Subject: Vision head for our rental inspection stations

Hello,

We rent out inspection stations to packaging and assembly plants. We need a machine vision head for them: a vision sensor looking down through a ring light, both on one fixed mount. We would take 200 a year. Each unit moves to a new plant several times a year, so it gets knocked, leaned on and hosed down.

The head looks at products 130 to 500 mm below the light. It must see a width of 50 mm at the near end and 180 mm at the far end. At every new site our fitter sets the focus with the head bolted in place and lit by its own light.

It bolts to the vertical face of a post, 50 mm wide, with two M8 bolts, side by side and 24 mm apart. The post ends 30 mm below the bolts, and the head may reach under and past it. Without the cable plugs it must fit into 200 x 150 x 125 mm (length, width, height) and weigh no more than 1 kg. Our cables have M12 plugs to IEC 61076-2-101: 5-pin A-coded for the light, 5-pin A-coded for the sensor's power and signals, and 4-pin D-coded for Ethernet. The station supplies 24 V DC, and 17 W is set aside for each head.

The halls reach 40 °C, and the head must be sealed to IP65. It must take a 100 N push from a hand without staying bent: sideways on the light or the sensor, or down on the light 50 mm beyond the optical axis, on the side away from the post. The cables may pull with 20 N on the sensor and 10 N on the light.

We'd like it to cost us no more than 650 euros, with any tooling paid off over the first year's 200 heads. A damaged light or sensor should be replaceable on its own.

Regards,
Station fleet manager

# The design

**1. What the brief fixes**

The hardest load is the hand on the light, because the light hangs far from the station's bolts. The hardest use is refocusing on site under the head's own light. With 200 heads a year, every 1,000 euros of tooling adds 5 euros to each head, so I avoid moulds and castings.

**2. Seeing 50 mm near and 180 mm far**

A 1/3 inch imager is 4.8 mm wide. The lens's front sits 41 mm above the light's face, so products are 171 to 541 mm from it. The width seen is 4.8 x (distance - f) / f.

- f = 12 mm sees 64 mm near and 212 mm far.
- f = 16 mm sees only 47 and 158 mm, and fails at both ends.
- f = 8 mm sees 98 mm near, which spreads the pixels over twice the width needed.

I take a bought 12 mm lens with the common M12 x 0.5 thread.

Twelve LEDs stand on a 50 mm radius, each under a bought 45° lens. At 130 mm the middle of the picture lies 20° off each LED's axis (atan 50/135), just inside the half beam of 22.5°. A 30° lens would leave the middle dim.

**3. Focusing without taking the head apart**

Between the two ends the lens moves by f²/(distance - f), from 0.3 to 0.9 mm, or little more than one turn. A motor isn't worth its cost for one adjustment per site.

The first idea is to take off the sensor's hood. But the hood is 18.4 mm high and only 7 mm above the fins, so the light or the sensor would have to come off first, and the focus would then be set away from the head's own light. Instead, the window sits in a screwed lens cap of 37.8 mm that comes out downwards through the light. The heat sink's bore is 66 mm, which leaves 14 mm all round for fingers; the picture alone needs about 30 mm.

The fitter frees a brass lock nut with a 16 mm socket, turns the lens by its head and locks it again. Screwed fully in, the lens's head meets the nut before the lens can touch the imager.

**4. A light whose back is its radiator**

Two strings of six LEDs at 0.1 A draw 2 x 0.1 x 19.7 = 3.9 W, or 4.5 W with their driver's losses. The LED board screws down on posts in the heat sink, which leave its 1.5 mm thermal pad squeezed to 1.2 mm.

The heat sink is a ring with 32 milled slots, and its tongue is the lid of the driver box. Fins and plan area come to about 0.024 m², and the cover's round walls add 0.013 m². At 10 W/m²K the rise is 4.5 / (10 x 0.037) = 12 K with the light always on. At 0.35 A the light's 15.6 W would make it 42 K, too hot for a hand that leans on the light in a hall at 40 °C.

**5. Two units on one bent bracket**

One common housing would save joints, but a broken light would then scrap the sensor. So light and sensor are separate sealed units on one bracket.

A U-shaped bracket would hold both sides and share the twist. It needs a second upright and arm, and two faces that match the sensor's width. The cost aim decides for a single upright with three bends, in 5 mm aluminium 5052-H32, which takes the 7.5 mm bend radius. The upright stands far enough out for this bend to clear the foot screws' heads, and the arm steps inwards by 13.3 mm to meet the sensor's side.

- **Down on the light:** 100 N x 134 mm = 13.4 N m twists the 34 mm wide foot at its bend. 3T/(bt²) gives 47 MPa of shear. With 29 MPa of bending (100 x 41 / 142) this equals about 87 MPa. The alloy yields at roughly 160 to 190 MPa, and 3.42 mm sheet would see 183 MPa. The tongue supports the foot up to the bend, so the true stress should be lower, but this is the weak spot.
- **Sideways on the light:** 35 MPa of bending and 29.5 MPa of twist in the upright equal 62 MPa.
- **Sideways on the sensor:** 100 x 66 = 6.6 N m at the section through the nearer bolt hole gives 42 MPa. At the far end of the sensor's side, 102 mm from that hole, the same push gives 65 MPa.

The machine holes are 10 mm for M8 bolts, so the head can be shifted by 1 mm each way when it is aligned.

**6. Keeping water out when units are swapped**

The four M5 foot screws enter ears of the light's cover, outside its gasket, with about 8 mm of thread. Two countersunk M3 screws under the foot keep the light shut when it is off the bracket.

Flat joints get 1.5 mm silicone sponge in a 1 mm gap. Metal stops set that gap, so screw torque can't crush the sponge. The lens cap and all three connectors have O-rings. The light's window is bonded into its cover and the sensor's into the lens cap.

**7. Leads that allow the lids to open**

The M12 connectors all face the same way; the sensor's two are 25 mm apart. The leads end in latching plugs. Their slack lets the heat sink lie beside the cover, and the camera beside its housing, while they are plugged in. A flat cable joins the imager board to the processor board.

**8. How the pieces are made**

- Bracket: laser-cut, bent and anodised. The holes near the bends are drilled.
- Heat sink, light cover, lens plate: milled from aluminium 6061-T6 and anodised black. The lens's thread and the imager's seat are cut in one set-up, so they are square to each other.
- Sensor housing: milled from 6061-T6 and painted.
- Sensor hood: milled from ABS. A mould would serve only 200 pieces a year.
- Lens cap, light pipe, lock nut: turned from ABS, acrylic and brass.
- Windows, gaskets, thermal pads and films: laser-cut from sheet.
- Four circuit boards: FR4, etched and reflowed.
- Bought: lens, LED lenses, connectors, socket cap, standoffs, sleeves, O-rings and screws.

**9. Order of assembly**

1. Bond the window into the cover; fit connector, driver pad and driver board.
2. Screw the LED board and its pad to the heat sink; glue in the twelve LED lenses.
3. Plug in the leads, lay in the gaskets, close the light and screw on the bracket.
4. Fit light pipe and connectors into the sensor housing.
5. Stack imager board, standoffs and processor board on the lens plate, plug in the leads and screw the plate in.
6. Fit lens and nut, then the hood on its gasket, the films and the socket cap.
7. Screw the sensor to the arm, then screw in the lens cap through the light.

For service, two screws free the sensor and four free the light. Two of the four sit under the M8 bolts and need the short end of a hex key.

**10. Check against the brief**

- Size: met, 178 x 133 x 111 mm in the 200 x 150 x 125 mm allowed.
- Mass, 1 kg: to be tested. Estimates run from 0.84 to 0.93 kg.
- Width seen: met by calculation, 64 and 212 mm.
- Focus from 130 to 500 mm: to be tested with the bought lens.
- Focus in place under its own light: to be tested by hand. The way in is free, but the cap has only a 3 mm rim to grip, tightening the nut may turn the lens, and a hot light must be dimmed and left to cool first. The sensor is open while the cap is out, so this is a dry job.
- M8 bolts and M12 plugs: met. The two holes are 24 mm apart, and the connectors are 5-pin A-coded for light and power and 4-pin D-coded for Ethernet. The light passes 10 mm below the end of the post.
- 17 W from 24 V: met by calculation. With 0.35 A in each LED string, the light's 15.6 W and the sensor's 2.4 W would make 18 W. Each string is set to 0.1 A, as low as the heat in the next point asks, for 15.6 x 0.1 / 0.35 + 2.4 = 6.9 W; that costs some 70% of the light, so the exposure time has to be tested.
- 40 °C: to be tested with the light always on; 40 + 4.5 / 0.37 = 52 °C is expected at the heat sink, below the 55 °C or so at which bare metal burns within ten seconds. At 0.35 A it would be about 82 °C, which burns a hand that leans on it. How warm the sensor's 2.4 W make its closed housing is still to be worked out, and measured in the same test.
- IP65: to be tested.
- Knocks between plants: not shown. A shock test must prove that focus, bonded windows and seals survive them.
- 100 N push: met by calculation, as 87 MPa at the foot's bend is below the alloy's lower yield of 160 MPa. The bracket is to be tested there first.
- Cable pull: met. On the sensor, 20 N along the lower cable x 51 mm gives 6.5 MPa at the nearer bolt hole; on the light, 10 N downwards x 41 mm gives 3 MPa of bending in the foot.
- Separate replacement: met. The arm's screws are reached from behind, beside the post.
- 650 euros: not costed. Parts, assembly and tooling for 200 heads must be priced before release. The single bent bracket, the bought optics and the absence of moulds serve it.

design.py (build123d, millimetres) builds the pieces and their assembly, and ends with product, the parts list, where each made piece names the folder of its shop programs. Its other words: bodies: what moves as one, the first standing still; joins: how the copies of a body hold; joints: a tree, each at 0 in the pose drawn; after: joints that move first; holds_by: the pair that keeps a setting, or hand, or load; stops: copies that meet at the end of a range; cables: drawn only; order: each copy with the way it comes from, and how far; show: about six seconds of the product at work; stands: false if it is held, hung or bolted down; mounted: what a wall, door or bench holds; comes_out: pulls right out; hosted: borne by the machine named in part_of; part_of: the larger machine; carries: the load of its use; yearly: how many are made in a year; spec: the ratings, loads, sizes and flows of such a product. Part 1 of 2:

FILE: design.py
"""Machine vision head: a vision sensor that looks through a finned LED ring light, joined by a bent bracket."""
import math

from build123d import *


# Screws and seals. Every screw has a nylon locking patch, since liquid thread lock cracks ABS and acrylic;
# M5 is tightened to 3 N m, M3 to 0.8 and M2.5 to 0.3, each on metal or laminate
M25, M3, M5 = 2.5, 3, 5
CLEAR = {M25: 2.9, M3: 3.4, M5: 5.5}
LOW_HEAD_D, LOW_HEAD_H, LOW_HEAD_KEY = 8.5, 3.5, 4  # DIN 7984 M5
FOOT_SCREW_L = 16
SUNK_HEAD_D, SUNK_SCREW_L, SUNK_BELOW, SUNK_TAP = 6.72, 8, 0.1, 7.5  # ISO 10642 M3
BOARD_T, BOARD_HOLE, BOARD_TAP = 1.6, 2.7, 7
GASKET_T, GASKET_GAP, GASKET_PLAY = 1.5, 1, 0.1  # sponge, squeezed by a third
PLAY = 0.2  # a side, round loose pieces
LEAD_IN = 0.3  # the chamfer at every spigot, seat and fine thread
WINDOW_T, WINDOW_SEAT, WINDOW_PLAY = 2, 2.2, 0.5  # an elastic bead fills the play all round

# Light cover: its face is z = 0, the optical axis is the z axis
RING_D, RING_BORE, RING_EDGE = 130, 69, 0.7
SEAM = 22
REGISTER = 1.2  # the cover enters the heat sink
COVER_H = SEAM + REGISTER
BOX_END, BOX_W, BOX_Z, BOX_CORNER, BOX_BLEND = -100.5, 43, 2, 2.6, 5
EAR_W, EAR_Z = 60, 13
WALL, END_WALL, FLOOR_Z, LAND, ROOM_R = 3, 5.5, 4.2, 2.2, 5
LEDGE_Z, LEDGE_GAP, LEDGE_TAP = 9.5, 22, 5.8  # the driver board's seat
BOSS_D, BOSS_TAP, COLLAR_D = 8.2, 10.5, 4.6  # the screws clamp on collars that stand through the gasket
COVER_SCREW_R, COVER_SCREW_TURN = 41.3, 45
FOOT_SCREW_X, FOOT_SCREW_PITCH = -82, (21.5, 51.5)
PLUG_Z = 12.5

# Heat sink: its underside is z = 0
SINK_D, SINK_BORE, SINK_H = 133, 66, 10
TONGUE_END, TONGUE_W, TONGUE_T, TONGUE_CORNER, TONGUE_EDGE = -102, 62.5, 4, 3, 1.5
SLOTS, SLOT_W, SLOT_Z = 32, 5, 3
FIN_LEAN, FIN_INNER_EDGE = 30, 4
RECESS_D = 6.5
REGISTER_R = 1.6

# Inside the light
LEDS, LED_R, APERTURE = 12, 50, 18
OPTIC_D, OPTIC_H, OPTIC_WALL, OPTIC_FOOT_D = 20, 15.5, 0.8, 13
PEG_D, PEG_L, PEG_PITCH, PEG_HOLE = 1.8, 1.4, 17, 2  # centre each optic within 0.1; the cover's floor, 0.7 away, keeps them in their holes
LED_PAD_T, LED_POST_D = 1.5, 5  # the board is clamped on posts, which leave the pad squeezed by a fifth
LED_PAD_SPREAD = 3  # the pad is cut so far inside the board's edge: squeezed, it spreads, and must stay off the gaskets' seats
LED_SCREW_R, LED_SCREW_TURN = 57, 1.5 * 360 / SLOTS  # under a fin, one beside two of every three LEDs
LED_TAB_END, LED_TAB_W, BOARD_PLAY = -70, 14, 0.5
LED_HEADER = (-66.5, 0, 270)  # x, y and turn
DRIVER_X, DRIVER_SIZE, DRIVER_R = -77.5, (32, 35), 4
DRIVER_NOTCH, DRIVER_NOTCH_R = (9, 14), 1.5  # room for the connector's pins and the bends of their leads
DRIVER_HOLES = [(-12, 14), (12, -14)]
DRIVER_IN, DRIVER_OUT = (3, 13, 0), (3, -13, 180)  # headers: x, y and turn
DRIVER_PAD, DRIVER_PAD_T, DRIVER_PAD_AT = 12, 6, (7.5, -4.5)  # carries the current sinks' heat, under 1 W, to the cover's floor

# Bracket: the underside of its foot is z = 0
SHEET, BEND_R = 5, 7.5
LEG_X, FOOT_END, FOOT_R = (-100.5, -66.5), -30.5, 3
UPRIGHT_Y, BRACKET_H, ARM_Z = 38.3, 81.5, 34  # the foot's bend starts 0.8 beyond the screws' heads
SHOULDER, CORNER_R = 24, 6
STEP_X, STEP_ANGLE = -54, 45
ARM_END = 31
ARM_TAPER = (50, 28)
MACHINE_HOLE_D, MACHINE_HOLE_X, MACHINE_HOLE_PITCH, MACHINE_HOLE_Z = 10, -78, 24, 46  # for M8 bolts

# Sensor housing: the middle of its seam with the hood is the origin
SENSOR_X, SENSOR_Z = -2, 57.5
SENSOR_L, SENSOR_W = 68, 50
EAVES, CROWN, EAVES_R, BACK_TOP_X = 46.5, 52.5, 0.8, 33.2
BACK_OUT, BACK_Z, BACK_RISE = 3.5, 5, 1.5
MOUNT_PITCH, MOUNT_Z, HEX_AF, HEX_DEPTH = 54, 41, 8.3, 2.5  # leaves the arm's screws 8.5 of thread
HEX_R = 1  # the cutter's corner
MOUNT_TAP = 12
GROOVES, GROOVE_PITCH, GROOVE_Z, GROOVE_TOP, GROOVE_DEPTH = 3, 4.8, 19.5, 49, 0.4
PANEL_X, PANEL_Z, PANEL_T, PANEL_R = (-32.2, 31.2), (9, 34.5), 0.5, 0.8
PANEL_SINK = 0.6  # the bracket bears on metal, clear of the film
STRIP_X, STRIP_W, STRIP_T = (-32.2, 32.5), 19.3, 0.25
PIPE_X, PIPE_D, PIPE_PROUD = -12.3, 5, 0.9
PIPE_FLANGE_D, PIPE_FLANGE_T, PIPE_PLAY = 7, 1.5, 0.06
NET_AT, NET_BOSS_D, NET_BOSS_L = (8.5, 27.5), 21.5, 8.5
POWER_AT, POWER_BOSS_D, POWER_BOSS_L = (-10, 10.5), 15.5, 7.5
BOSS_FILLET = 0.76
SENSOR_WALL, SPIGOT_H, SPIGOT_R, HOOD_LIP, MOUTH_CORNER, MOUTH_R = 4, 1, 3.3, 1.5, 6.5, 3.5
WELL_L, BAY_W, BAY_Z, WELL_R, BLOCK_R = 43, 26, 36, 6.5, 1
NICHE_X, NICHE_D = 19.5, 14  # room for the flat cable's stiff end and its bend
PORT_D, PORT_END = 8, -24  # the way for the leads
BIG_PORT, SMALL_PORT, PORT_EDGE = 18.5, 12, 0.2  # deep enough for 8 or more of full thread behind a tap's lead of three pitches

# Hood: its face is z = 0
HOOD_H = 18.5
HOOD_FLOOR = 12
HOOD_SCREW_PITCH, HOOD_SINK_D, HOOD_SINK, HOOD_TAP = (60, 42), 5, 7.5, 8.5
SLEEVE_D, SLEEVE_BORE, SLEEVE_HOLE = 3.55, 2.7, 3.5  # the hood's screws clamp steel sleeves, and not the plastic
HOOD_LAND, HOOD_SEAM = 2, 0.1  # the hood seats on the spigot, outside its gasket, and its rim stays clear

# Lens cap: it carries the window, and comes out of the hood's face, z = 0, through the light's bore
LENS_CAP_D, LENS_CAP_GRIP, LENS_CAP_BORE, LENS_CAP_WINDOW_D = 37.8, 3, 28, 32
LENS_CAP_THREAD, LENS_CAP_PITCH, LENS_CAP_EDGE = 35, 1.5, 1  # M35 x 1.5
RELIEF_D, RELIEF_W = 32.7, 2.5
SEAL_BORE, SEAL_DEPTH, SEAL_LEAD, SEAL_ANGLE = 38, 4.5, 1, 30  # the cap's shoulder stops on this bore's floor
SEAL_D, SEAL_CORD, GLAND_D, GLAND_W, GLAND_Z = 35.5, 1.5, 35.6, 2, 1.5  # a greased O-ring, squeezed by a fifth

# Inside the sensor
AXIS_X = -SENSOR_X
PLATE_T, PLATE_PLAY, PLATE_EDGE, PLATE_SCREW_PITCH = 3, 0.1, 0.5, (48.5, 32.5)
NOTCH_X, NOTCH_W, NOTCH_R = -13, 24, 5  # the leads' slack hangs out here while the plate is seated, and is then tucked in
TOWER, TOWER_H, TOWER_R = 27, 11.5, 3
CHAMBER, CHAMBER_R, CHAMBER_Z = 16, 2.1, 6
IMAGER_BOARD, IMAGER_PITCH = 28, 21
LENS_THREAD, LENS_PITCH = 12, 0.5  # S-mount M12 x 0.5
LENS_L, LENS_HEAD_D, LENS_HEAD_H, LENS_GLASS_D, LENS_OUT = 20, 14, 7.5, 9, 15.5
NUT_AF, NUT_T, NUT_BEVEL = 15.875, 4, 30  # 5/8 inch hexagon bar, for a 16 socket; the nut stops the lens 0.7 short of the imager
STANDOFF_L, STANDOFF_AF, STANDOFF_STUD, STANDOFF_TAP = 30, 5, 6, 8
CPU_BOARD = (41, 40)
CPU_PAD, CPU_PAD_T, CPU_PAD_GAP, CPU_X = 13, 4, 3.2, 1
CPU_POWER, CPU_NET = (2, 15.5, 0), (-15.3, -11.7, 270)  # headers: x, y and turn
CPU_FLEX, IMAGER_FLEX = (14, 0), (8.5, 0)
HEADER_H, MATED_H, FLEX_H, FLEX_MOUTH = 4.2, 7.3, 1, 4.4  # JST GH and 0.5 mm flat-cable headers

# Connectors, M12 x 1 to IEC 61076-2-101: the seat is z = 0 and the plug comes from +z
M12, M12_CORE, M12_DEEP, PIN_D, PIN_CIRCLE, PIN_TAIL = 12, 8.2, 8, 1, 5, 3
SMALL_TAIL, SMALL_CORD, BIG_TAIL, BIG_CORD, TAIL_L = 10, 1, 16, 1, 7  # M10 x 0.75 and M16 x 1.5
PLUG_AF, PLUG_HEX_T, PLUG_L, PLUG_BORE, PLUG_TURN = 14, 2.5, 10.5, 10.5, 10  # the full standard size
POWER_D, POWER_L, POWER_FLANGE_T = 14.6, 13, 1
POWER_AF = 13  # a supply inlet is male: the barrel has spanner flats, and ends in the standard's outside thread
NET_D, NET_L, NET_FLANGE_T, NET_FLAT, NET_NECK_D, NET_NECK = 17, 15.5, 2, 10, 15, 3
NET_FLAT_TURNS = (0, 60)
CAP_AF, CAP_H, CAP_THREAD_L = 16.5, 5.5, 6

# Leads, AWG 26, in JST GH plugs
LEAD_D, LEAD_PITCH, LEAD_BEND = 0.9, 1.25, 4
FLEX_T, FLEX_STIFF, FLEX_BEND = 0.3, 2.5, 2
LED_MOUTH_Z, COIL_AT, COIL_R, COIL_TURNS = 2, (-87, -11.5), 5, 2.5  # the slack of the LED board's leads
FOLD_Y, FOLD_X = 17.5, (-12, 9)  # the slack of the sensor's leads lies beside the standoffs

# Heights in the product
FOOT_Z = SEAM + TONGUE_T
LEAD_Z = LEDGE_Z + BOARD_T + MATED_H + 3 * LEAD_D
HOOD_Z = SENSOR_Z - HOOD_H
PLATE_Z = SENSOR_Z - SPIGOT_H
IMAGER_Z = PLATE_Z + TOWER_H
CPU_Z = IMAGER_Z + BOARD_T + STANDOFF_L + BOARD_T
CEILING = CPU_Z + CPU_PAD_GAP - SENSOR_Z
NET_X = SENSOR_X - SENSOR_L / 2 - NET_BOSS_L
POWER_X = SENSOR_X - SENSOR_L / 2 - POWER_BOSS_L

UP = (Align.CENTER, Align.CENTER, Align.MIN)
DOWN = (Align.CENTER, Align.CENTER, Align.MAX)
OVER, OUT = (180, 0, 0), Rotation(0, -90, 0)
LIGHT_PORT = Location((BOX_END, 0, PLUG_Z)) * OUT * Rotation(0, 0, 90 + PLUG_TURN)
POWER_PORT = Location((POWER_X, POWER_AT[0], SENSOR_Z + POWER_AT[1])) * OUT
NET_PORT = Location((NET_X, NET_AT[0], SENSOR_Z + NET_AT[1])) * OUT


def ring_of(radius, count, turn=0):
    angles = [math.radians(turn + 360 * k / count) for k in range(count)]
    return [(radius * math.cos(a), radius * math.sin(a)) for a in angles]


def corners(pitch, x=0):
    return [(x + i * pitch[0] / 2, j * pitch[1] / 2) for i, j in ((-1, -1), (1, -1), (1, 1), (-1, 1))]


COVER_SCREWS = ring_of(COVER_SCREW_R, 4, COVER_SCREW_TURN)
FOOT_SCREWS = corners(FOOT_SCREW_PITCH, FOOT_SCREW_X)
LED_SPOTS = ring_of(LED_R, LEDS)
PEG_SPOTS = ring_of(LED_R - PEG_PITCH / 2, LEDS) + ring_of(LED_R + PEG_PITCH / 2, LEDS)
LID_SCREWS = [(FOOT_SCREW_X, side * FOOT_SCREW_PITCH[1] / 2) for side in (-1, 1)]  # keep the light shut when it is off the bracket
LED_SCREWS = ring_of(LED_SCREW_R, 4, LED_SCREW_TURN) + ring_of(LED_SCREW_R, 4, -LED_SCREW_TURN)
DRIVER_SCREWS = [(DRIVER_X + x, y) for x, y in DRIVER_HOLES]
HOOD_SCREWS = corners(HOOD_SCREW_PITCH)
PLATE_SCREWS = corners(PLATE_SCREW_PITCH)
IMAGER_SCREWS = corners((IMAGER_PITCH, IMAGER_PITCH))
CPU_HOLES = [(AXIS_X + x, y) for x, y in IMAGER_SCREWS]
MOUNT_HOLES = [(side * MOUNT_PITCH / 2, MOUNT_Z) for side in (-1, 1)]
ARM_HOLES = [(SENSOR_X + x, SENSOR_Z + z - FOOT_Z) for x, z in MOUNT_HOLES]
MACHINE_HOLES = [(MACHINE_HOLE_X + side * MACHINE_HOLE_PITCH / 2, MACHINE_HOLE_Z) for side in (-1, 1)]
FIN_OUTER_EDGE = (SINK_H - TONGUE_T) * math.tan(math.radians(FIN_LEAN))
ARCH_X = (BACK_TOP_X - SENSOR_L / 2) / 2
ARCH_R = ((BACK_TOP_X - ARCH_X) ** 2 + (CROWN - EAVES) ** 2) / (2 * (CROWN - EAVES))
PIPE_L = CROWN - ARCH_R + math.sqrt(ARCH_R**2 - (PIPE_X - ARCH_X) ** 2) + PIPE_PROUD - CEILING
GROOVE_STARTS = [(-SENSOR_L / 2, GROOVE_Z - k * GROOVE_PITCH) for k in range(GROOVES)]
GROOVE_ENDS = [(x + GROOVE_TOP - z, GROOVE_TOP) for x, z in GROOVE_STARTS]


def turned_over(points):
    """Places on a board that is fitted with its parts facing down."""
    return [(x, -y) for x, y in points]


# ---------------------------------------------------------------- outlines of the light


def keyhole(diameter, width, end, blend, bevel=0, radius=0):
    """The ring with the driver box on its -x side; the box's corners are bevelled, rounded or both."""
    with BuildSketch() as plan:
        Circle(diameter / 2)
        Rectangle(-end, width, align=(Align.MAX, Align.CENTER))
        fillet([v for v in plan.vertices() if end + 1 < v.X < -1 and abs(abs(v.Y) - width / 2) < 0.01], blend)
        if bevel:
            chamfer(plan.vertices().group_by(Axis.X)[0], bevel)
        if radius:
            fillet([v for v in plan.vertices() if v.X < end + bevel + 0.01], radius)
    return plan.sketch


def cover_plan(width):
    return keyhole(RING_D, width, BOX_END, BOX_BLEND, BOX_CORNER)


def sink_plan():
    return keyhole(SINK_D, TONGUE_W, TONGUE_END, BOX_BLEND, TONGUE_CORNER)


def register_plan():
    with BuildSketch() as plan:
        add(keyhole(RING_D + 2 * PLAY, EAR_W + 2 * PLAY, BOX_END - PLAY, BOX_BLEND - PLAY, BOX_CORNER, REGISTER_R))
        Circle(RING_BORE / 2 - PLAY, mode=Mode.SUBTRACT)
        with Locations(*LED_SCREWS):
            Circle(LED_POST_D / 2, mode=Mode.SUBTRACT)
    return plan.sketch


def room_plan(grow=0):
    """The inside of the cover's outer wall."""
    return keyhole(RING_D - 2 * (WALL - grow), BOX_W - 2 * (WALL - grow), BOX_END + END_WALL - grow, ROOM_R - grow, radius=ROOM_R + grow)


def hub_plan(grow=0):
    """The cover's inner wall with its four screw bosses."""
    with BuildSketch() as plan:
        Circle(RING_BORE / 2 + WALL + grow)
        with Locations(*COVER_SCREWS):
            Circle(BOSS_D / 2 + grow)
        fillet([v for v in plan.vertices() if abs(math.hypot(v.X, v.Y) - RING_BORE / 2 - WALL - grow) < 0.01 and abs(v.Y) > 1], ROOM_R - grow)
    return plan.sketch


def land_plan():
    with BuildSketch() as plan:
        add(room_plan(LAND))
        Circle(RING_BORE / 2 + WALL - LAND, mode=Mode.SUBTRACT)
        with Locations(*COVER_SCREWS):
            Circle(COLLAR_D / 2, mode=Mode.SUBTRACT)
    return plan.sketch


def upper_room_plan():
    return room_plan() - hub_plan()


def lower_room_plan():
    """The room below the two ledges that carry the driver board."""
    return keyhole(RING_D - 2 * WALL, LEDGE_GAP, BOX_END + END_WALL, ROOM_R, radius=ROOM_R) - hub_plan()


def window_plan(play=0):
    with BuildSketch() as plan:
        Circle(RING_D / 2 - WALL - play)
        Circle(RING_BORE / 2 + WALL + play, mode=Mode.SUBTRACT)
    return plan.sketch


def led_board_plan(hole, inset=0):
    with BuildSketch() as plan:
        add(keyhole(RING_D - 2 * (WALL + BOARD_PLAY + inset), LED_TAB_W - 2 * inset, LED_TAB_END + inset, 2, radius=2))
        add(hub_plan(BOARD_PLAY + inset), mode=Mode.SUBTRACT)
        with Locations(*turned_over(LED_SCREWS)):
            Circle(hole / 2, mode=Mode.SUBTRACT)
    return plan.sketch


# ---------------------------------------------------------------- the light


def make_light_cover():
    with BuildPart() as cover:
        Cylinder(RING_D / 2, COVER_H, align=UP)
        extrude(Plane.XY.offset(BOX_Z) * cover_plan(BOX_W), EAR_Z - BOX_Z)
        extrude(Plane.XY.offset(EAR_Z) * cover_plan(EAR_W), COVER_H - EAR_Z)
        Cylinder(RING_BORE / 2, COVER_H, align=UP, mode=Mode.SUBTRACT)
        chamfer(cover.faces().sort_by(Axis.Z)[0].inner_wires()[0].edges(), RING_EDGE)
        chamfer(cover.faces().sort_by(Axis.Z)[-1].edges(), LEAD_IN)
        extrude(Plane.XY.offset(FLOOR_Z) * lower_room_plan(), COVER_H, mode=Mode.SUBTRACT)
        extrude(Plane.XY.offset(LEDGE_Z) * upper_room_plan(), COVER_H, mode=Mode.SUBTRACT)
        extrude(Plane.XY.offset(COVER_H - GASKET_GAP) * land_plan(), GASKET_GAP, mode=Mode.SUBTRACT)
        extrude(window_plan(), WINDOW_SEAT, mode=Mode.SUBTRACT)
        with Locations(*LED_SPOTS):
            Cylinder(APERTURE / 2, FLOOR_Z, align=UP, mode=Mode.SUBTRACT)
        for spots, depth in ((COVER_SCREWS, BOSS_TAP), (LID_SCREWS, SUNK_TAP)):
            with Locations(*[(x, y, COVER_H) for x, y in spots]):
                Hole(M3 / 2, depth)
        with Locations(*[(x, y, EAR_Z) for x, y in FOOT_SCREWS]):
            Cylinder(M5 / 2, COVER_H, align=UP, mode=Mode.SUBTRACT)
        with Locations(*[(x, y, LEDGE_Z) for x, y in DRIVER_SCREWS]):
            Cylinder(M25 / 2, LEDGE_TAP, align=DOWN, mode=Mode.SUBTRACT)
        with BuildSketch(Plane.YZ.offset(BOX_END)):
            with Locations((0, PLUG_Z)):
                Circle(SMALL_TAIL / 2)
        extrude(amount=END_WALL + 1, mode=Mode.SUBTRACT)
        chamfer(cover.faces().sort_by(Axis.X)[0].inner_wires()[0].edges(), PORT_EDGE)
    return cover.part


def make_heat_sink():
    inner, outer = SINK_BORE / 2, SINK_D / 2
    with BuildPart() as sink:
        extrude(sink_plan(), TONGUE_T)
        with BuildSketch(Plane.XZ):  # the bevel along the tongue's end
            Polygon((TONGUE_END, TONGUE_T - TONGUE_EDGE), (TONGUE_END + TONGUE_EDGE, TONGUE_T), (TONGUE_END, TONGUE_T), align=None)
        extrude(amount=TONGUE_W, both=True, mode=Mode.SUBTRACT)
        with BuildSketch(Plane.XZ):  # the section of the fins
            Polygon((inner, TONGUE_T), (outer, TONGUE_T), (outer - FIN_OUTER_EDGE, SINK_H), (inner + FIN_INNER_EDGE, SINK_H), (inner, SINK_H - FIN_INNER_EDGE), align=None)
        revolve(axis=Axis.Z)
        Cylinder(inner, SINK_H, align=UP, mode=Mode.SUBTRACT)
        with BuildSketch(Plane.XY.offset(SLOT_Z)):
            with PolarLocations((inner + outer) / 2, SLOTS):
                SlotCenterToCenter(outer - inner, SLOT_W)
            with Locations(*COVER_SCREWS):
                Circle(RECESS_D / 2)
        extrude(amount=SINK_H, mode=Mode.SUBTRACT)
        extrude(register_plan(), REGISTER, mode=Mode.SUBTRACT)
        outer_rim, inner_rim = sink.faces().group_by(Axis.Z)[0].sort_by(SortBy.AREA, reverse=True)[:2]
        chamfer(outer_rim.inner_wires()[0].edges() + inner_rim.outer_wire().edges(), LEAD_IN)
        with Locations(*COVER_SCREWS):
            Hole(CLEAR[M3] / 2)
        with Locations(*FOOT_SCREWS):
            Hole(CLEAR[M5] / 2)
        with Locations(*[(x, y, TONGUE_T) for x, y in LID_SCREWS]):
            CounterSinkHole(CLEAR[M3] / 2, SUNK_HEAD_D / 2 + SUNK_BELOW, counter_sink_angle=90)
        with Locations(*LED_SCREWS):
            Cylinder(M25 / 2, BOARD_TAP, align=UP, mode=Mode.SUBTRACT)
    return sink.part


def make_light_window():
    with BuildPart() as window:
        extrude(window_plan(WINDOW_PLAY), WINDOW_T)
    return window.part


def make_outer_gasket():
    with BuildPart() as gasket:
        extrude(room_plan(LAND - GASKET_PLAY), GASKET_T)
        extrude(room_plan(), GASKET_T, mode=Mode.SUBTRACT)
    return gasket.part


def make_inner_gasket():
    with BuildPart() as gasket:
        extrude(hub_plan(), GASKET_T)
        Hole(RING_BORE / 2 + WALL - LAND + GASKET_PLAY)
        with Locations(*COVER_SCREWS):
            Hole((COLLAR_D + GASKET_PLAY) / 2)
    return gasket.part


def make_led_thermal_pad():
    with BuildPart() as pad:
        extrude(led_board_plan(LED_POST_D + 2 * PLAY, LED_PAD_SPREAD), LED_PAD_T)
    return pad.part


def make_led_board():
    with BuildPart() as board:
        extrude(led_board_plan(BOARD_HOLE), BOARD_T)
        with Locations(*PEG_SPOTS):
            Hole(PEG_HOLE / 2)
    return board.part


def make_driver_board():
    with BuildPart() as board:
        with BuildSketch() as plan:
            RectangleRounded(*DRIVER_SIZE, DRIVER_R)
            with Locations((-DRIVER_SIZE[0] / 2, 0)):
                Rectangle(*DRIVER_NOTCH, align=(Align.MIN, Align.CENTER), mode=Mode.SUBTRACT)
            fillet([v for v in plan.vertices() if abs(abs(v.Y) - DRIVER_NOTCH[1] / 2) < 0.01], DRIVER_NOTCH_R)
            with Locations(*DRIVER_HOLES):
                Circle(BOARD_HOLE / 2, mode=Mode.SUBTRACT)
        extrude(amount=BOARD_T)
    return board.part


def make_driver_thermal_pad():
    with BuildPart() as pad:
        with BuildSketch():
            RectangleRounded(DRIVER_PAD, DRIVER_PAD, 2)
        extrude(amount=DRIVER_PAD_T)
    return pad.part


def make_led_optic():
    """A bought collimator: a cone with a well for the LED, in a holder whose two pegs enter the board."""
    r, foot = OPTIC_D / 2, OPTIC_FOOT_D / 2
    with BuildPart() as optic:
        with BuildSketch(Plane.XZ):
            Polygon((foot, 0), (r, 0), (r, OPTIC_H), (0, OPTIC_H), (0, 5), (2.8, 5), (3, 1.5), (4, 1.5), (r - OPTIC_WALL, OPTIC_H - 2), (r - OPTIC_WALL, OPTIC_WALL), (foot, OPTIC_WALL), align=None)
        revolve(axis=Axis.Z)
        with GridLocations(PEG_PITCH, 0, 2, 1):
            Cylinder(PEG_D / 2, PEG_L, align=DOWN)
        chamfer(optic.edges().group_by(Axis.Z)[0], LEAD_IN)
    return optic.part


# ---------------------------------------------------------------- the bracket


def bracket_side():
    """The upright and the arm, seen along y."""
    left, right = LEG_X
    with BuildSketch() as side:
        Polygon((left, 0), (right, 0), (right, ARM_Z), (ARM_END - ARM_TAPER[0], ARM_Z), (ARM_END, ARM_Z + ARM_TAPER[1]), (ARM_END, BRACKET_H),
                (left + SHOULDER, BRACKET_H), (left, BRACKET_H - SHOULDER), align=None)
        fillet([v for v in side.vertices() if v.Y > 1], CORNER_R)
    return side.sketch


def make_bracket():
    left, right = LEG_X
    arm_y, slope = SENSOR_W / 2, math.radians(STEP_ANGLE)
    step_end = STEP_X + (UPRIGHT_Y - arm_y) / math.tan(slope)
    shift = SHEET * math.tan(slope / 2)
    with BuildPart() as bracket:
        with BuildSketch(Plane.XY.offset(SHEET + BEND_R)) as plan:  # the upright, the step and the arm
            Polygon((left, UPRIGHT_Y), (STEP_X, UPRIGHT_Y), (step_end, arm_y), (ARM_END, arm_y), (ARM_END, arm_y + SHEET),
                    (step_end + shift, arm_y + SHEET), (STEP_X + shift, UPRIGHT_Y + SHEET), (left, UPRIGHT_Y + SHEET), align=None)
            fillet([v for v in plan.vertices() if min(abs(v.X - STEP_X), abs(v.X - step_end - shift)) < 0.01], BEND_R)
            fillet([v for v in plan.vertices() if math.dist((v.X, v.Y), (STEP_X + shift, UPRIGHT_Y + SHEET)) < 0.01 or math.dist((v.X, v.Y), (step_end, arm_y)) < 0.01], BEND_R + SHEET)
        extrude(amount=BRACKET_H)
        extrude(Plane.XZ * bracket_side(), 2 * UPRIGHT_Y, dir=(0, 1, 0), mode=Mode.INTERSECT)
        with BuildSketch(Plane.YZ.offset(left)):  # the foot's bend
            with Locations((UPRIGHT_Y - BEND_R, SHEET + BEND_R)):
                Circle(BEND_R + SHEET)
                Circle(BEND_R, mode=Mode.SUBTRACT)
                Rectangle(BEND_R + SHEET, BEND_R + SHEET, align=(Align.MIN, Align.MAX), mode=Mode.INTERSECT)
        extrude(amount=right - left)
        with BuildSketch() as foot:
            with Locations((left, FOOT_END)):
                Rectangle(right - left, UPRIGHT_Y - BEND_R - FOOT_END, align=Align.MIN)
            fillet(foot.vertices().group_by(Axis.Y)[0], FOOT_R)
            with Locations(*FOOT_SCREWS):
                Circle(CLEAR[M5] / 2, mode=Mode.SUBTRACT)
        extrude(amount=SHEET)
        with BuildSketch(Plane.XZ):
            with Locations(*MACHINE_HOLES):
                Circle(MACHINE_HOLE_D / 2)
            with Locations(*ARM_HOLES):
                Circle(CLEAR[M5] / 2)
        extrude(amount=-2 * UPRIGHT_Y, mode=Mode.SUBTRACT)
    return bracket.part


def make_low_head_screw():
    with BuildPart() as screw:
        Cylinder(LOW_HEAD_D / 2, LOW_HEAD_H, align=UP)
        fillet(screw.edges().sort_by(Axis.Z)[-1], 0.5)
        Cylinder(M5 / 2, FOOT_SCREW_L, align=DOWN)
        chamfer(screw.edges().sort_by(Axis.Z)[0], 0.5)
        with BuildSketch(Plane.XY.offset(LOW_HEAD_H)):
            RegularPolygon(LOW_HEAD_KEY / 2, 6, major_radius=False)
        extrude(amount=-2.7, mode=Mode.SUBTRACT)
    return screw.part


# ---------------------------------------------------------------- outlines of the sensor


def housing_side():
    """The arched body, seen along y."""
    end = SENSOR_L / 2
    with BuildSketch() as side:
        with BuildLine():
            Polyline((-end, EAVES), (-end, 0), (end, 0), (end, BACK_Z), (end + BACK_OUT, BACK_Z + BACK_RISE), (BACK_TOP_X, EAVES))
            ThreePointArc((BACK_TOP_X, EAVES), (ARCH_X, CROWN), (-end, EAVES))
        make_face()
        fillet([v for v in side.vertices() if abs(v.Y - EAVES) < 0.01], EAVES_R)
    return side.sketch


def spigot_plan(grow=0):
    with BuildSketch() as plan:
        RectangleRounded(SENSOR_L - 2 * (HOOD_LIP - grow), SENSOR_W - 2 * (HOOD_LIP - grow), SPIGOT_R + grow)
    return plan.sketch


def mouth_plan(grow=0):
    """The opening of housing and hood; its cut corners leave metal for the hood's screws."""
    with BuildSketch() as plan:
        Rectangle(SENSOR_L - 2 * (SENSOR_WALL - grow), SENSOR_W - 2 * (SENSOR_WALL - grow))
        chamfer(plan.vertices(), MOUTH_CORNER + grow * (2 - math.sqrt(2)))
        fillet(plan.vertices(), MOUTH_R + grow)
    return plan.sketch


def well_plan():
    with BuildSketch() as plan:
        RectangleRounded(WELL_L, SENSOR_W - 2 * SENSOR_WALL, WELL_R)
        with Locations((NICHE_X, 0)):
            Circle(NICHE_D / 2)
        fillet([v for v in plan.vertices() if abs(v.X - WELL_L / 2) < 0.01 and abs(v.Y) < NICHE_D / 2], BLOCK_R)
    return plan.sketch


def bay_plan():
    """The well and a longer pocket across it, which leave a block in each corner for the screws."""
    with BuildSketch() as plan:
        add(well_plan())
        RectangleRounded(SENSOR_L - 2 * SENSOR_WALL, BAY_W, WELL_R)
        fillet([v for v in plan.vertices() if abs(abs(v.X) - WELL_L / 2) + abs(abs(v.Y) - BAY_W / 2) < 0.01], BLOCK_R)
    return plan.sketch


def panel_plan(play=0):
    (left, right), (low, high) = PANEL_X, PANEL_Z
    with BuildSketch() as plan:
        Polygon((left, low), (right, low), (right, high), (left + high - low, high), align=None)
        if play:
            offset(amount=-play, kind=Kind.INTERSECTION)
        fillet(plan.vertices(), PANEL_R)
    return plan.sketch


def nut_pockets():
    with BuildSketch() as plan:
        with Locations(*MOUNT_HOLES):
            RegularPolygon(HEX_AF / 2, 6, major_radius=False, rotation=30)
        fillet(plan.vertices(), HEX_R)
    return plan.sketch


# ---------------------------------------------------------------- the sensor


def make_sensor_housing():
    front = Plane.YZ.offset(-SENSOR_L / 2)
    ports = ((NET_AT, NET_BOSS_D, NET_BOSS_L, BIG_TAIL, BIG_PORT), (POWER_AT, POWER_BOSS_D, POWER_BOSS_L, SMALL_TAIL, SMALL_PORT))
    with BuildPart() as housing:
        extrude(Plane.XZ * housing_side(), SENSOR_W / 2, both=True)
        for at, boss, length, _, _ in ports:
            with BuildSketch(front):
                with Locations(at):
                    Circle(boss / 2)
            extrude(amount=-length)
        fillet([e for e in housing.edges().filter_by(GeomType.CIRCLE) if abs(e.arc_center.X + SENSOR_L / 2) < 0.01], BOSS_FILLET)
        extrude(spigot_plan(-PLATE_PLAY), -SPIGOT_H)
        mouth = Plane.XY.offset(-SPIGOT_H)
        extrude(mouth * mouth_plan(), PLATE_T, mode=Mode.SUBTRACT)
        chamfer(housing.faces().sort_by(Axis.Z)[0].edges(), LEAD_IN)
        extrude(bay_plan(), BAY_Z, mode=Mode.SUBTRACT)
        extrude(well_plan(), CEILING, mode=Mode.SUBTRACT)
        for at, _, length, thread, depth in ports:
            with Locations(Location((-SENSOR_L / 2 - length, *at)) * OUT):
                CounterSinkHole(thread / 2, thread / 2 + PORT_EDGE, depth, counter_sink_angle=90)
        with BuildSketch(front):
            with Locations(POWER_AT):
                Circle(PORT_D / 2)
        extrude(amount=SENSOR_L / 2 + PORT_END, mode=Mode.SUBTRACT)
        for side in (-1, 1):  # both sides are alike, so the bracket may stand on either
            wall, inward = Plane.XZ.offset(-side * SENSOR_W / 2), (0, -side, 0)
            extrude(wall * panel_plan(), PANEL_SINK, dir=inward, mode=Mode.SUBTRACT)
            extrude(wall * nut_pockets(), HEX_DEPTH, dir=inward, mode=Mode.SUBTRACT)
            with BuildSketch(wall):
                with Locations(*MOUNT_HOLES):
                    Circle(M5 / 2)
            extrude(amount=HEX_DEPTH + MOUNT_TAP, dir=inward, mode=Mode.SUBTRACT)
            for (x0, z0), (x1, z1) in zip(GROOVE_STARTS, GROOVE_ENDS):
                with BuildSketch(Plane((x1, side * SENSOR_W / 2, z1), x_dir=(0, 1, 0), z_dir=(-1, 0, -1))):
                    RegularPolygon(GROOVE_DEPTH, 4)
                extrude(amount=math.hypot(x1 - x0, z1 - z0) + 1, mode=Mode.SUBTRACT)
        for spots, z, depth in ((HOOD_SCREWS, -SPIGOT_H, HOOD_TAP), (PLATE_SCREWS, PLATE_T - SPIGOT_H, BOARD_TAP + 0.5)):
            with Locations(*[(x, y, z) for x, y in spots]):
                Cylinder(M25 / 2, depth, align=UP, mode=Mode.SUBTRACT)
        with Locations((PIPE_X, 0, CEILING)):
            Cylinder(PIPE_D / 2, CROWN, align=UP, mode=Mode.SUBTRACT)
    return housing.part


def make_sensor_hood():
    seat = HOOD_H - SPIGOT_H
    with BuildPart() as hood:
        Box(SENSOR_L, SENSOR_W, HOOD_H - HOOD_SEAM, align=UP)
        extrude(Plane.XY.offset(seat) * spigot_plan(), HOOD_H, mode=Mode.SUBTRACT)
        extrude(Plane.XY.offset(seat - GASKET_GAP) * mouth_plan(HOOD_LAND), HOOD_H, mode=Mode.SUBTRACT)
        extrude(Plane.XY.offset(HOOD_FLOOR) * mouth_plan(), HOOD_H, mode=Mode.SUBTRACT)
        chamfer(hood.faces().sort_by(Axis.Z)[-1].inner_wires()[0].edges(), LEAD_IN)
        with Locations(Location((AXIS_X, 0, 0), OVER)):
            CounterBoreHole(LENS_CAP_THREAD / 2, SEAL_BORE / 2, SEAL_DEPTH)
            CounterSinkHole(SEAL_BORE / 2, SEAL_BORE / 2 + SEAL_LEAD * math.tan(math.radians(SEAL_ANGLE)), SEAL_LEAD, counter_sink_angle=2 * SEAL_ANGLE)
        with Locations(*[Location((x, y, 0), OVER) for x, y in HOOD_SCREWS]):
            CounterBoreHole(SLEEVE_HOLE / 2, HOOD_SINK_D / 2, HOOD_SINK)
    return hood.part


def make_hood_sleeve():
    with BuildPart() as sleeve:
        Cylinder(SLEEVE_D / 2, HOOD_H - SPIGOT_H - HOOD_SINK, align=UP)
        Hole(SLEEVE_BORE / 2)
    return sleeve.part


def make_lens_cap():
    with BuildPart() as cap:
        with Locations((0, 0, -LENS_CAP_GRIP)):
            Cylinder(LENS_CAP_D / 2, LENS_CAP_GRIP + SEAL_DEPTH, align=UP)
        chamfer(cap.edges().sort_by(Axis.Z)[0], LEAD_IN)
        Cylinder(LENS_CAP_THREAD / 2, HOOD_FLOOR, align=UP)
        chamfer(cap.edges().sort_by(Axis.Z)[-1], LENS_CAP_EDGE)
        with BuildSketch(Plane.XZ):  # the O-ring's groove and the thread's relief
            with Locations((GLAND_D / 2, GLAND_Z)):
                Rectangle(GLAND_W, GLAND_W, align=Align.MIN)
            with Locations((RELIEF_D / 2, SEAL_DEPTH)):
                Rectangle(RELIEF_W, RELIEF_W, align=Align.MIN)
        revolve(axis=Axis.Z, mode=Mode.SUBTRACT)
        with Locations(Location((0, 0, -LENS_CAP_GRIP), OVER)):
            CounterBoreHole(LENS_CAP_BORE / 2, LENS_CAP_WINDOW_D / 2, WINDOW_SEAT)
    return cap.part


def make_sensor_window():
    with BuildPart() as window:
        Cylinder(LENS_CAP_WINDOW_D / 2 - WINDOW_PLAY, WINDOW_T, align=UP)
    return window.part


def make_sensor_gasket():
    with BuildPart() as gasket:
        extrude(mouth_plan(HOOD_LAND - GASKET_PLAY), GASKET_T)
        extrude(mouth_plan(), GASKET_T, mode=Mode.SUBTRACT)
    return gasket.part


def tower_plan():
    with BuildSketch() as plan:
        with Locations((AXIS_X, 0)):
            RectangleRounded(TOWER, TOWER, TOWER_R)
    return plan.sketch


def chamber_plan():
    with BuildSketch() as plan:
        with Locations((AXIS_X, 0)):
            RectangleRounded(CHAMBER, CHAMBER, CHAMBER_R)
    return plan.sketch


def notch_plan():
    with BuildSketch() as plan:
        with Locations((NOTCH_X, 0)):
            RectangleRounded(SENSOR_L / 2, NOTCH_W, NOTCH_R, align=(Align.MAX, Align.CENTER))
    return plan.sketch


def make_lens_plate():
    with BuildPart() as plate:
        extrude(mouth_plan(-PLATE_PLAY), PLATE_T)
        chamfer(plate.faces().sort_by(Axis.Z)[-1].edges(), PLATE_EDGE)
        extrude(notch_plan(), PLATE_T, mode=Mode.SUBTRACT)
        extrude(tower_plan(), TOWER_H)
        extrude(Plane.XY.offset(CHAMBER_Z) * chamber_plan(), TOWER_H, mode=Mode.SUBTRACT)
        with Locations(Location((AXIS_X, 0, 0), OVER)):
            CounterSinkHole(LENS_THREAD / 2, LENS_THREAD / 2 + LEAD_IN, counter_sink_angle=90)
        with Locations(*PLATE_SCREWS):
            Hole(CLEAR[M25] / 2)
        with Locations(*[(AXIS_X + x, y, TOWER_H) for x, y in IMAGER_SCREWS]):
            Cylinder(M25 / 2, BOARD_TAP, align=DOWN, mode=Mode.SUBTRACT)
    return plate.part


def make_lens_barrel():
    with BuildPart() as barrel:
        Cylinder(LENS_HEAD_D / 2, LENS_HEAD_H, align=UP)
        Cylinder(LENS_THREAD / 2, LENS_L, align=UP)
        chamfer([barrel.edges().sort_by(Axis.Z)[k] for k in (0, -1)], 0.4)
        Hole(LENS_GLASS_D / 2)
    return barrel.part


def make_lens_glass():
    r = LENS_GLASS_D / 2
    with BuildPart() as glass:
        with BuildSketch(Plane.XZ):
            with BuildLine():
                front = TangentArc((0, 0.5), (r, 1.8), tangent=(1, 0))
                back = TangentArc((0, LENS_L - 1), (r, LENS_L - 2), tangent=(1, 0))
                Line(front @ 0, back @ 0)
                Line(front @ 1, back @ 1)
            make_face()
        revolve(axis=Axis.Z)
    return glass.part


def make_lock_nut():
    flat, reach = NUT_AF / 2, NUT_AF / 2 + NUT_T / 2
    drop = (reach - flat) * math.tan(math.radians(NUT_BEVEL))
    with BuildPart() as nut:
        with BuildSketch():
            RegularPolygon(flat, 6, major_radius=False)
        extrude(amount=NUT_T)
        with BuildSketch(Plane.XZ):  # the corners' bevels
            Polygon((flat, 0), (reach, 0), (reach, drop), align=None)
            Polygon((flat, NUT_T), (reach, NUT_T - drop), (reach, NUT_T), align=None)
        revolve(axis=Axis.Z, mode=Mode.SUBTRACT)
        Hole(LENS_THREAD / 2)
        chamfer([e for e in nut.edges().filter_by(GeomType.CIRCLE) if abs(e.radius - LENS_THREAD / 2) < 0.01], LEAD_IN)
    return nut.part


def make_imager_board():
    with BuildPart() as board:
        with BuildSketch():
            RectangleRounded(IMAGER_BOARD, IMAGER_BOARD, 2)
            with Locations(*IMAGER_SCREWS):
                Circle(BOARD_HOLE / 2, mode=Mode.SUBTRACT)
        extrude(amount=BOARD_T)
    return board.part


def make_standoff():
    with BuildPart() as standoff:
        with BuildSketch():
            RegularPolygon(STANDOFF_AF / 2, 6, major_radius=False)
        extrude(amount=STANDOFF_L)
        Cylinder(M25 / 2, STANDOFF_STUD, align=DOWN)
        with Locations((0, 0, STANDOFF_L)):
            Hole(M25 / 2, STANDOFF_TAP)
    return standoff.part


def make_processor_board():
    with BuildPart() as board:
        with BuildSketch():
            RectangleRounded(*CPU_BOARD, WELL_R)
            with Locations(*CPU_HOLES):
                Circle(BOARD_HOLE / 2, mode=Mode.SUBTRACT)
        extrude(amount=BOARD_T)
    return board.part


def make_processor_thermal_pad():
    with BuildPart() as pad:
        with BuildSketch():
            RectangleRounded(CPU_PAD, CPU_PAD, 2)
        extrude(amount=CPU_PAD_T)
    return pad.part


def make_light_pipe():
    with BuildPart() as pipe:
        Cylinder((PIPE_D - PIPE_PLAY) / 2, PIPE_L, align=UP)
        chamfer(pipe.edges().sort_by(Axis.Z)[-1], 0.5)
        Cylinder(PIPE_FLANGE_D / 2, PIPE_FLANGE_T, align=DOWN)
    return pipe.part


def strip_angle(x):
    """How far the arch has turned from its crown at x."""
    return math.degrees(math.asin((x - ARCH_X) / ARCH_R))


def make_top_strip():
    """The status overlay; its origin is the centre of the arch."""
    start, end = (strip_angle(x) for x in STRIP_X)
    with BuildPart() as strip:
        with BuildSketch(Plane.YZ.rotated((0, start, 0))):
            with Locations((0, ARCH_R)):
                Rectangle(STRIP_W, STRIP_T, align=(Align.CENTER, Align.MIN))
        revolve(axis=Axis.Y, revolution_arc=end - start)
        with BuildSketch(Plane.XY.rotated((0, strip_angle(PIPE_X), 0))):
            Circle(PIPE_D / 2 + PLAY)
        extrude(amount=2 * ARCH_R, mode=Mode.SUBTRACT)
    return strip.part


def make_side_panel():
    with BuildPart() as panel:
        extrude(panel_plan(PLATE_PLAY), PANEL_T)
    return panel.part


# ---------------------------------------------------------------- bought connectors


def pin_spots(count, male=True):
    """From pin 1 on. Seen from the cable with the key up, a plug counts anticlockwise from the upper right, and a socket is its mirror image; pin 5 is the middle."""
    return [(x if male else -x, y) for x, y in ring_of(PIN_CIRCLE / 2, 4, 45)] + [(0, 0)] * (count - 4)


def seal_groove(tail, cord):
    with BuildSketch() as groove:
        Circle(tail / 2 + 1.27 * cord)
        Circle(tail / 2, mode=Mode.SUBTRACT)
    return groove.sketch


def make_light_plug_shell():
    with BuildPart() as shell:
        with BuildSketch() as flange:
            RegularPolygon(PLUG_AF / 2, 6, major_radius=False)
            fillet(flange.vertices(), 2)
        extrude(amount=PLUG_HEX_T)
        Cylinder(M12 / 2, PLUG_L, align=UP)
        Cylinder(SMALL_TAIL / 2, TAIL_L, align=DOWN)
        extrude(seal_groove(SMALL_TAIL, SMALL_CORD), 0.8 * SMALL_CORD, mode=Mode.SUBTRACT)
        with Locations((0, 0, PLUG_L)):
            CounterBoreHole(M12_CORE / 2, PLUG_BORE / 2, M12_DEEP + 1)
    return shell.part


def plug_insert(length):
    with BuildPart() as insert:
        with Locations((0, 0, length)):
            Cylinder(PLUG_BORE / 2, M12_DEEP + 1, align=DOWN)
            Cylinder(M12_CORE / 2, length + TAIL_L, align=DOWN)
            Cylinder(M12_CORE / 2 + PLAY, M12_DEEP, align=DOWN, mode=Mode.SUBTRACT)
        with Locations((0, M12_CORE / 2 + PLAY, length)):  # the key of coding A
            Box(1, 1.2, M12_DEEP, align=DOWN)
        with Locations(*pin_spots(5)):
            Hole(PIN_D / 2)
    return insert.part


def make_light_plug_insert():
    return plug_insert(PLUG_L)


def contacts(count, front):
    with BuildPart() as pins:
        with BuildSketch(Plane.XY.offset(-TAIL_L - PIN_TAIL)):
            with Locations(*pin_spots(count)):
                Circle(PIN_D / 2)
        extrude(amount=TAIL_L + PIN_TAIL + front)
    return pins.part


def make_light_plug_contacts():
    return contacts(5, PLUG_L - 2.5)


def make_power_socket_shell():
    with BuildPart() as shell:
        with BuildSketch():
            Circle(POWER_D / 2)
            Rectangle(POWER_AF, POWER_D, mode=Mode.INTERSECT)
        extrude(amount=POWER_L - M12_DEEP)
        Cylinder(POWER_BOSS_D / 2, POWER_FLANGE_T, align=UP)
        Cylinder(M12 / 2, POWER_L, align=UP)
        chamfer(shell.edges().sort_by(Axis.Z)[-1], LEAD_IN)
        Cylinder(SMALL_TAIL / 2, TAIL_L, align=DOWN)
        extrude(seal_groove(SMALL_TAIL, SMALL_CORD), 0.8 * SMALL_CORD, mode=Mode.SUBTRACT)
        with Locations((0, 0, POWER_L)):
            CounterBoreHole(M12_CORE / 2, PLUG_BORE / 2, M12_DEEP + 1)
    return shell.part


def make_power_socket_insert():
    return plug_insert(POWER_L)


def make_power_socket_contacts():
    return contacts(5, POWER_L - 2.5)


def make_ethernet_socket_shell():
    with BuildPart() as shell:
        with BuildSketch():
            Circle(NET_BOSS_D / 2)
            for turn in NET_FLAT_TURNS:  # spanner flats
                Rectangle(2 * NET_FLAT, NET_BOSS_D, rotation=turn, mode=Mode.INTERSECT)
        extrude(amount=NET_FLANGE_T)
        Cylinder(NET_D / 2, NET_L - NET_NECK, align=UP)
        chamfer(shell.edges().sort_by(Axis.Z)[-1], 0.6)
        Cylinder(NET_NECK_D / 2, NET_L, align=UP)
        Cylinder(BIG_TAIL / 2, TAIL_L, align=DOWN)
        extrude(seal_groove(BIG_TAIL, BIG_CORD), 0.8 * BIG_CORD, mode=Mode.SUBTRACT)
        with Locations((0, 0, NET_L)):
            CounterBoreHole(M12_CORE / 2, M12 / 2, M12_DEEP + 1)
    return shell.part


def make_ethernet_socket_insert():
    with BuildPart() as insert:
        with Locations((0, 0, -TAIL_L)):
            Cylinder(M12_CORE / 2, TAIL_L + NET_L - 1, align=UP)
        with Locations((0, M12_CORE / 2, NET_L), (0, -M12_CORE / 2, NET_L)):  # the keyways of coding D
            Box(1.2, 1.2, M12_DEEP, align=DOWN, mode=Mode.SUBTRACT)
        with Locations(*pin_spots(4)):
            Hole(PIN_D / 2)
    return insert.part


def make_ethernet_socket_contacts():
    return contacts(4, NET_L - 5)


def make_socket_cap():
    with BuildPart() as cap:
        with BuildSketch() as head:
            RegularPolygon(CAP_AF / 2, 6, major_radius=False)
            fillet(head.vertices(), 0.5)
        extrude(amount=CAP_H)
        Cylinder(M12 / 2, CAP_THREAD_L, align=DOWN)
        Cylinder(M12_CORE / 2 + 0.4, CAP_THREAD_L, align=DOWN, mode=Mode.SUBTRACT)
    return cap.part


def o_ring(bore, cord):
    with BuildPart() as ring:
        Torus((bore + cord) / 2, cord / 2)
    return ring.part


def make_small_o_ring():
    return o_ring(SMALL_TAIL, SMALL_CORD)


def make_large_o_ring():
    return o_ring(BIG_TAIL, BIG_CORD)


def make_lens_cap_o_ring():
    return o_ring(SEAL_D, SEAL_CORD)


def cap_screw(d, length, head, key):
    """ISO 4762."""
    with BuildPart() as screw:
        Cylinder(head / 2, d, align=UP)
        Cylinder(d / 2, length, align=DOWN)
        chamfer([screw.edges().sort_by(Axis.Z)[k] for k in (0, -1)], d / 10)
        with BuildSketch(Plane.XY.offset(d)):
            RegularPolygon(key / 2, 6, major_radius=False)
        extrude(amount=-0.55 * d, mode=Mode.SUBTRACT)
    return screw.part


def make_board_screw():
    return cap_screw(M25, 6, 4.5, 2)


def make_plate_screw():
    return cap_screw(M25, 8, 4.5, 2)


def make_hood_screw():
    return cap_screw(M25, 16, 4.5, 2)


def make_cover_screw():
    return cap_screw(M3, 10, 5.5, 2.5)


def make_lid_screw():
    """ISO 10642."""
    with BuildPart() as screw:
        Cylinder(M3 / 2, SUNK_SCREW_L, align=DOWN)
        chamfer(screw.edges().sort_by(Axis.Z)[0], M3 / 10)
        Cone(M3 / 2, SUNK_HEAD_D / 2, (SUNK_HEAD_D - M3) / 2, align=DOWN)
        with BuildSketch():
            RegularPolygon(1, 6, major_radius=False)
        extrude(amount=-1.3, mode=Mode.SUBTRACT)
    return screw.part

if __name__ == "__main__":
    board_screw, low_screw, optic, panel = make_board_screw(), make_low_head_screw(), make_led_optic(), make_side_panel()
    plate_screw, hood_screw, cover_screw, small_ring = make_plate_screw(), make_hood_screw(), make_cover_screw(), make_small_o_ring()
    standoff, lid_screw, sleeve = make_standoff(), make_lid_screw(), make_hood_sleeve()
    sensor = Location((SENSOR_X, 0, SENSOR_Z))
    lens = Location((0, 0, PLATE_Z - LENS_OUT))
    squeeze = (GASKET_T - GASKET_GAP) / 2
    assembly = Compound(children=[
        Location((0, 0, FOOT_Z)) * make_bracket(),  # Bracket-1
        *[Location((x, y, FOOT_Z + SHEET)) * low_screw for x, y in FOOT_SCREWS],  # Bracket screw
        *[Location((x, SENSOR_W / 2 + SHEET, FOOT_Z + z), (-90, 0, 0)) * low_screw for x, z in ARM_HOLES],  # Bracket screw
        Location() * make_light_cover(),  # Light cover-1
        Location((0, 0, SEAM)) * make_heat_sink(),  # Heat sink-1
        Location((0, 0, WINDOW_SEAT - WINDOW_T)) * make_light_window(),  # Light window-1
        Location((0, 0, COVER_H - GASKET_GAP - squeeze)) * make_outer_gasket(),  # Outer gasket-1
        Location((0, 0, COVER_H - GASKET_GAP - squeeze)) * make_inner_gasket(),  # Inner gasket-1
        Location((0, 0, SEAM + LED_PAD_T), OVER) * make_led_thermal_pad(),  # LED thermal pad-1
        Location((0, 0, SEAM), OVER) * make_led_board(),  # LED board-1
        *[Rotation(0, 0, 360 * k / LEDS) * Location((LED_R, 0, SEAM - BOARD_T), OVER) * optic for k in range(LEDS)],  # LED lens
        Location((DRIVER_X + DRIVER_PAD_AT[0], DRIVER_PAD_AT[1], (FLOOR_Z + LEDGE_Z - DRIVER_PAD_T) / 2)) * make_driver_thermal_pad(),  # Driver thermal pad-1
        Location((DRIVER_X, 0, LEDGE_Z)) * make_driver_board(),  # Driver board-1
        *[Location((x, y, SEAM - BOARD_T), OVER) * board_screw for x, y in LED_SCREWS],  # Board screw
        *[Location((x, y, LEDGE_Z + BOARD_T)) * board_screw for x, y in DRIVER_SCREWS],  # Board screw
        *[Location((x, y, SEAM + SLOT_Z)) * cover_screw for x, y in COVER_SCREWS],  # Cover screw
        *[Location((x, y, FOOT_Z - SUNK_BELOW)) * lid_screw for x, y in LID_SCREWS],  # Lid screw
        LIGHT_PORT * make_light_plug_shell(),  # Light connector shell-1
        LIGHT_PORT * make_light_plug_insert(),  # Light connector insert-1
        LIGHT_PORT * make_light_plug_contacts(),  # Light connector contacts-1
        LIGHT_PORT * Location((0, 0, 0.4 * SMALL_CORD)) * small_ring,  # Small O-ring-1
        sensor * make_sensor_housing(),  # Sensor housing-1
        Location((SENSOR_X, 0, HOOD_Z)) * make_sensor_hood(),  # Sensor hood-1
        *[Location((SENSOR_X + x, y, HOOD_Z + HOOD_SINK)) * sleeve for x, y in HOOD_SCREWS],  # Hood sleeve
        Location((0, 0, HOOD_Z)) * make_lens_cap(),  # Lens cap-1
        Location((0, 0, HOOD_Z + GLAND_Z + GLAND_W / 2)) * make_lens_cap_o_ring(),  # Lens cap O-ring-1
        Location((0, 0, HOOD_Z - LENS_CAP_GRIP + WINDOW_SEAT - WINDOW_T)) * make_sensor_window(),  # Sensor window-1
        Location((SENSOR_X, 0, PLATE_Z - GASKET_GAP - squeeze)) * make_sensor_gasket(),  # Sensor gasket-1
        *[Location((SENSOR_X + x, y, HOOD_Z + HOOD_SINK), OVER) * hood_screw for x, y in HOOD_SCREWS],  # Hood screw
        Location((SENSOR_X, 0, PLATE_Z)) * make_lens_plate(),  # Lens plate-1
        *[Location((SENSOR_X + x, y, PLATE_Z), OVER) * plate_screw for x, y in PLATE_SCREWS],  # Plate screw
        lens * make_lens_barrel(),  # Lens barrel-1
        lens * make_lens_glass(),  # Lens glass-1
        Location((0, 0, PLATE_Z - NUT_T)) * make_lock_nut(),  # Lock nut-1
        Location((0, 0, IMAGER_Z + BOARD_T), OVER) * make_imager_board(),  # Imager board-1
        *[Location((x, y, IMAGER_Z + BOARD_T)) * standoff for x, y in IMAGER_SCREWS],  # Standoff
        Location((SENSOR_X, 0, CPU_Z), OVER) * make_processor_board(),  # Processor board-1
        *[Location((x, y, CPU_Z)) * board_screw for x, y in IMAGER_SCREWS],  # Board screw
        Location((SENSOR_X + CPU_X, 0, CPU_Z - (CPU_PAD_T - CPU_PAD_GAP) / 2)) * make_processor_thermal_pad(),  # Processor thermal pad-1
        sensor * Location((PIPE_X, 0, CEILING)) * make_light_pipe(),  # Light pipe-1
        sensor * Location((ARCH_X, 0, CROWN - ARCH_R)) * make_top_strip(),  # Top strip-1
        *[sensor * Location((0, y, 0), (90, 0, 0)) * panel for y in (PANEL_SINK - SENSOR_W / 2, SENSOR_W / 2 - PANEL_SINK + PANEL_T)],  # Side panel
        POWER_PORT * make_power_socket_shell(),  # Power socket shell-1
        POWER_PORT * make_power_socket_insert(),  # Power socket insert-1
        POWER_PORT * make_power_socket_contacts(),  # Power socket contacts-1
        POWER_PORT * Location((0, 0, 0.4 * SMALL_CORD)) * small_ring,  # Small O-ring-2
        NET_PORT * make_ethernet_socket_shell(),  # Ethernet socket shell-1
        NET_PORT * make_ethernet_socket_insert(),  # Ethernet socket insert-1
        NET_PORT * make_ethernet_socket_contacts(),  # Ethernet socket contacts-1
        NET_PORT * Location((0, 0, 0.4 * BIG_CORD)) * make_large_o_ring(),  # Large O-ring-1
        NET_PORT * Location((0, 0, NET_L), (0, 0, 30)) * make_socket_cap(),  # Socket cap-1
    ])


def made(folder, material, finish):
    return {"folder": folder, "material": material, "finish": finish}


def thread(male, d, pitch, start, end, x=0):
    return {"male": male, "d": d, "pitch": pitch, "from": [x, 0, start], "to": [x, 0, end]}


def copies(name, first, last):
    return [f"{name}-{k}" for k in range(first, last + 1)]


def put(names, way, travel):
    return {"put": names if isinstance(names, list) else [names], "from": way, "travel": travel}


def connector(name):
    return [f"{name} {part}-1" for part in ("shell", "insert", "contacts")]


ABOVE, BELOW, FRONT, BACK, NEAR, FAR = [0, 0, 1], [0, 0, -1], [-1, 0, 0], [1, 0, 0], [0, -1, 0], [0, 1, 0]
# Each header's ways from 1 on: the M12 pin that it is wired to, and the lead's colour, to IEC 61076-2-101
A_CODED = ((1, "brown"), (2, "white"), (3, "blue"), (4, "black"), (5, "grey"))
D_CODED = ((1, "yellow"), (3, "orange"), (2, "white"), (4, "blue"))  # the pairs lie across the socket: TX on 1 and 3, RX on 2 and 4


def lead(colour, *stations, d=LEAD_D):
    return {"d": d, "finish": f"{colour} plastic", "through": [["frame", list(point), way] for point, way in stations]}


def lanes(count):
    return [(k - (count - 1) / 2) * LEAD_PITCH for k in range(count)]


def header_ways(header, count, board_x, over=False):
    """Where a header's ways lie in the product, from 1 on."""
    x, y, turn = header
    spots = [(board_x + x + lane * math.cos(math.radians(turn)), y + lane * math.sin(math.radians(turn))) for lane in lanes(count)]
    return turned_over(spots) if over else spots


def loom(port, wiring, ways, male=True):
    """For each lead: its colour, the inner end of its pin, its way in the header, and its distance from the middle of the loom."""
    ends = [tuple((port * Location((x, y, -TAIL_L - PIN_TAIL))).position) for x, y in pin_spots(len(wiring), male)]
    return [(colour, ends[pin - 1], way, lane) for (pin, colour), way, lane in zip(wiring, ways, lanes(len(wiring)))]


def light_leads():
    """From the light's connector up through the driver board's notch, and down into its header."""
    top = LEDGE_Z + BOARD_T + HEADER_H
    leads = []
    for colour, end, (x, y), lane in loom(LIGHT_PORT, A_CODED, header_ways(DRIVER_IN, 5, DRIVER_X)):
        raised, wider = (end[2] - PLUG_Z + PIN_CIRCLE / 2) / 2, lane + 2 * LEAD_PITCH
        leads.append(lead(colour, (end, BACK), ((end[0] + LEAD_BEND + raised / 2, end[1], end[2] + LEAD_BEND - raised / 2), [raised / 2, 0, 1]),
                          ((x - LEAD_BEND - wider / 2, y - 2 * LEAD_BEND - wider, LEAD_Z - wider / 2), [1, 0.3, 0.2]),
                          ((x, y - LEAD_BEND, LEAD_Z), FAR), ((x, y, LEAD_Z - LEAD_BEND), BELOW), ((x, y, top), BELOW)))
    return leads


def led_leads():
    """From the LED board to the driver, with a coil of slack: they are plugged while the heat sink lies beside the cover."""
    low, top, quarters = SEAM - BOARD_T - LED_MOUTH_Z, LEDGE_Z + BOARD_T + HEADER_H, round(4 * COIL_TURNS)
    leads = []
    for colour, (_, lane), (x, y) in zip(("black", "red", "blue"), header_ways(LED_HEADER, 3, 0, over=True), header_ways(DRIVER_OUT, 3, DRIVER_X)):
        coil = [((COIL_AT[0] + (COIL_R + lane) * c, COIL_AT[1] + (COIL_R + lane) * s, low + (LEAD_Z - low) * k / quarters), [-s, c, 0])
                for k, (c, s) in enumerate((ring_of(1, 4, 90) * quarters)[:quarters + 1])]
        leads.append(lead(colour, ((LED_TAB_END, lane, low), FRONT), *coil, ((x - LEAD_BEND, y - lane, LEAD_Z), BACK), ((x, y, LEAD_Z - LEAD_BEND), BELOW), ((x, y, top), BELOW)))
    return leads
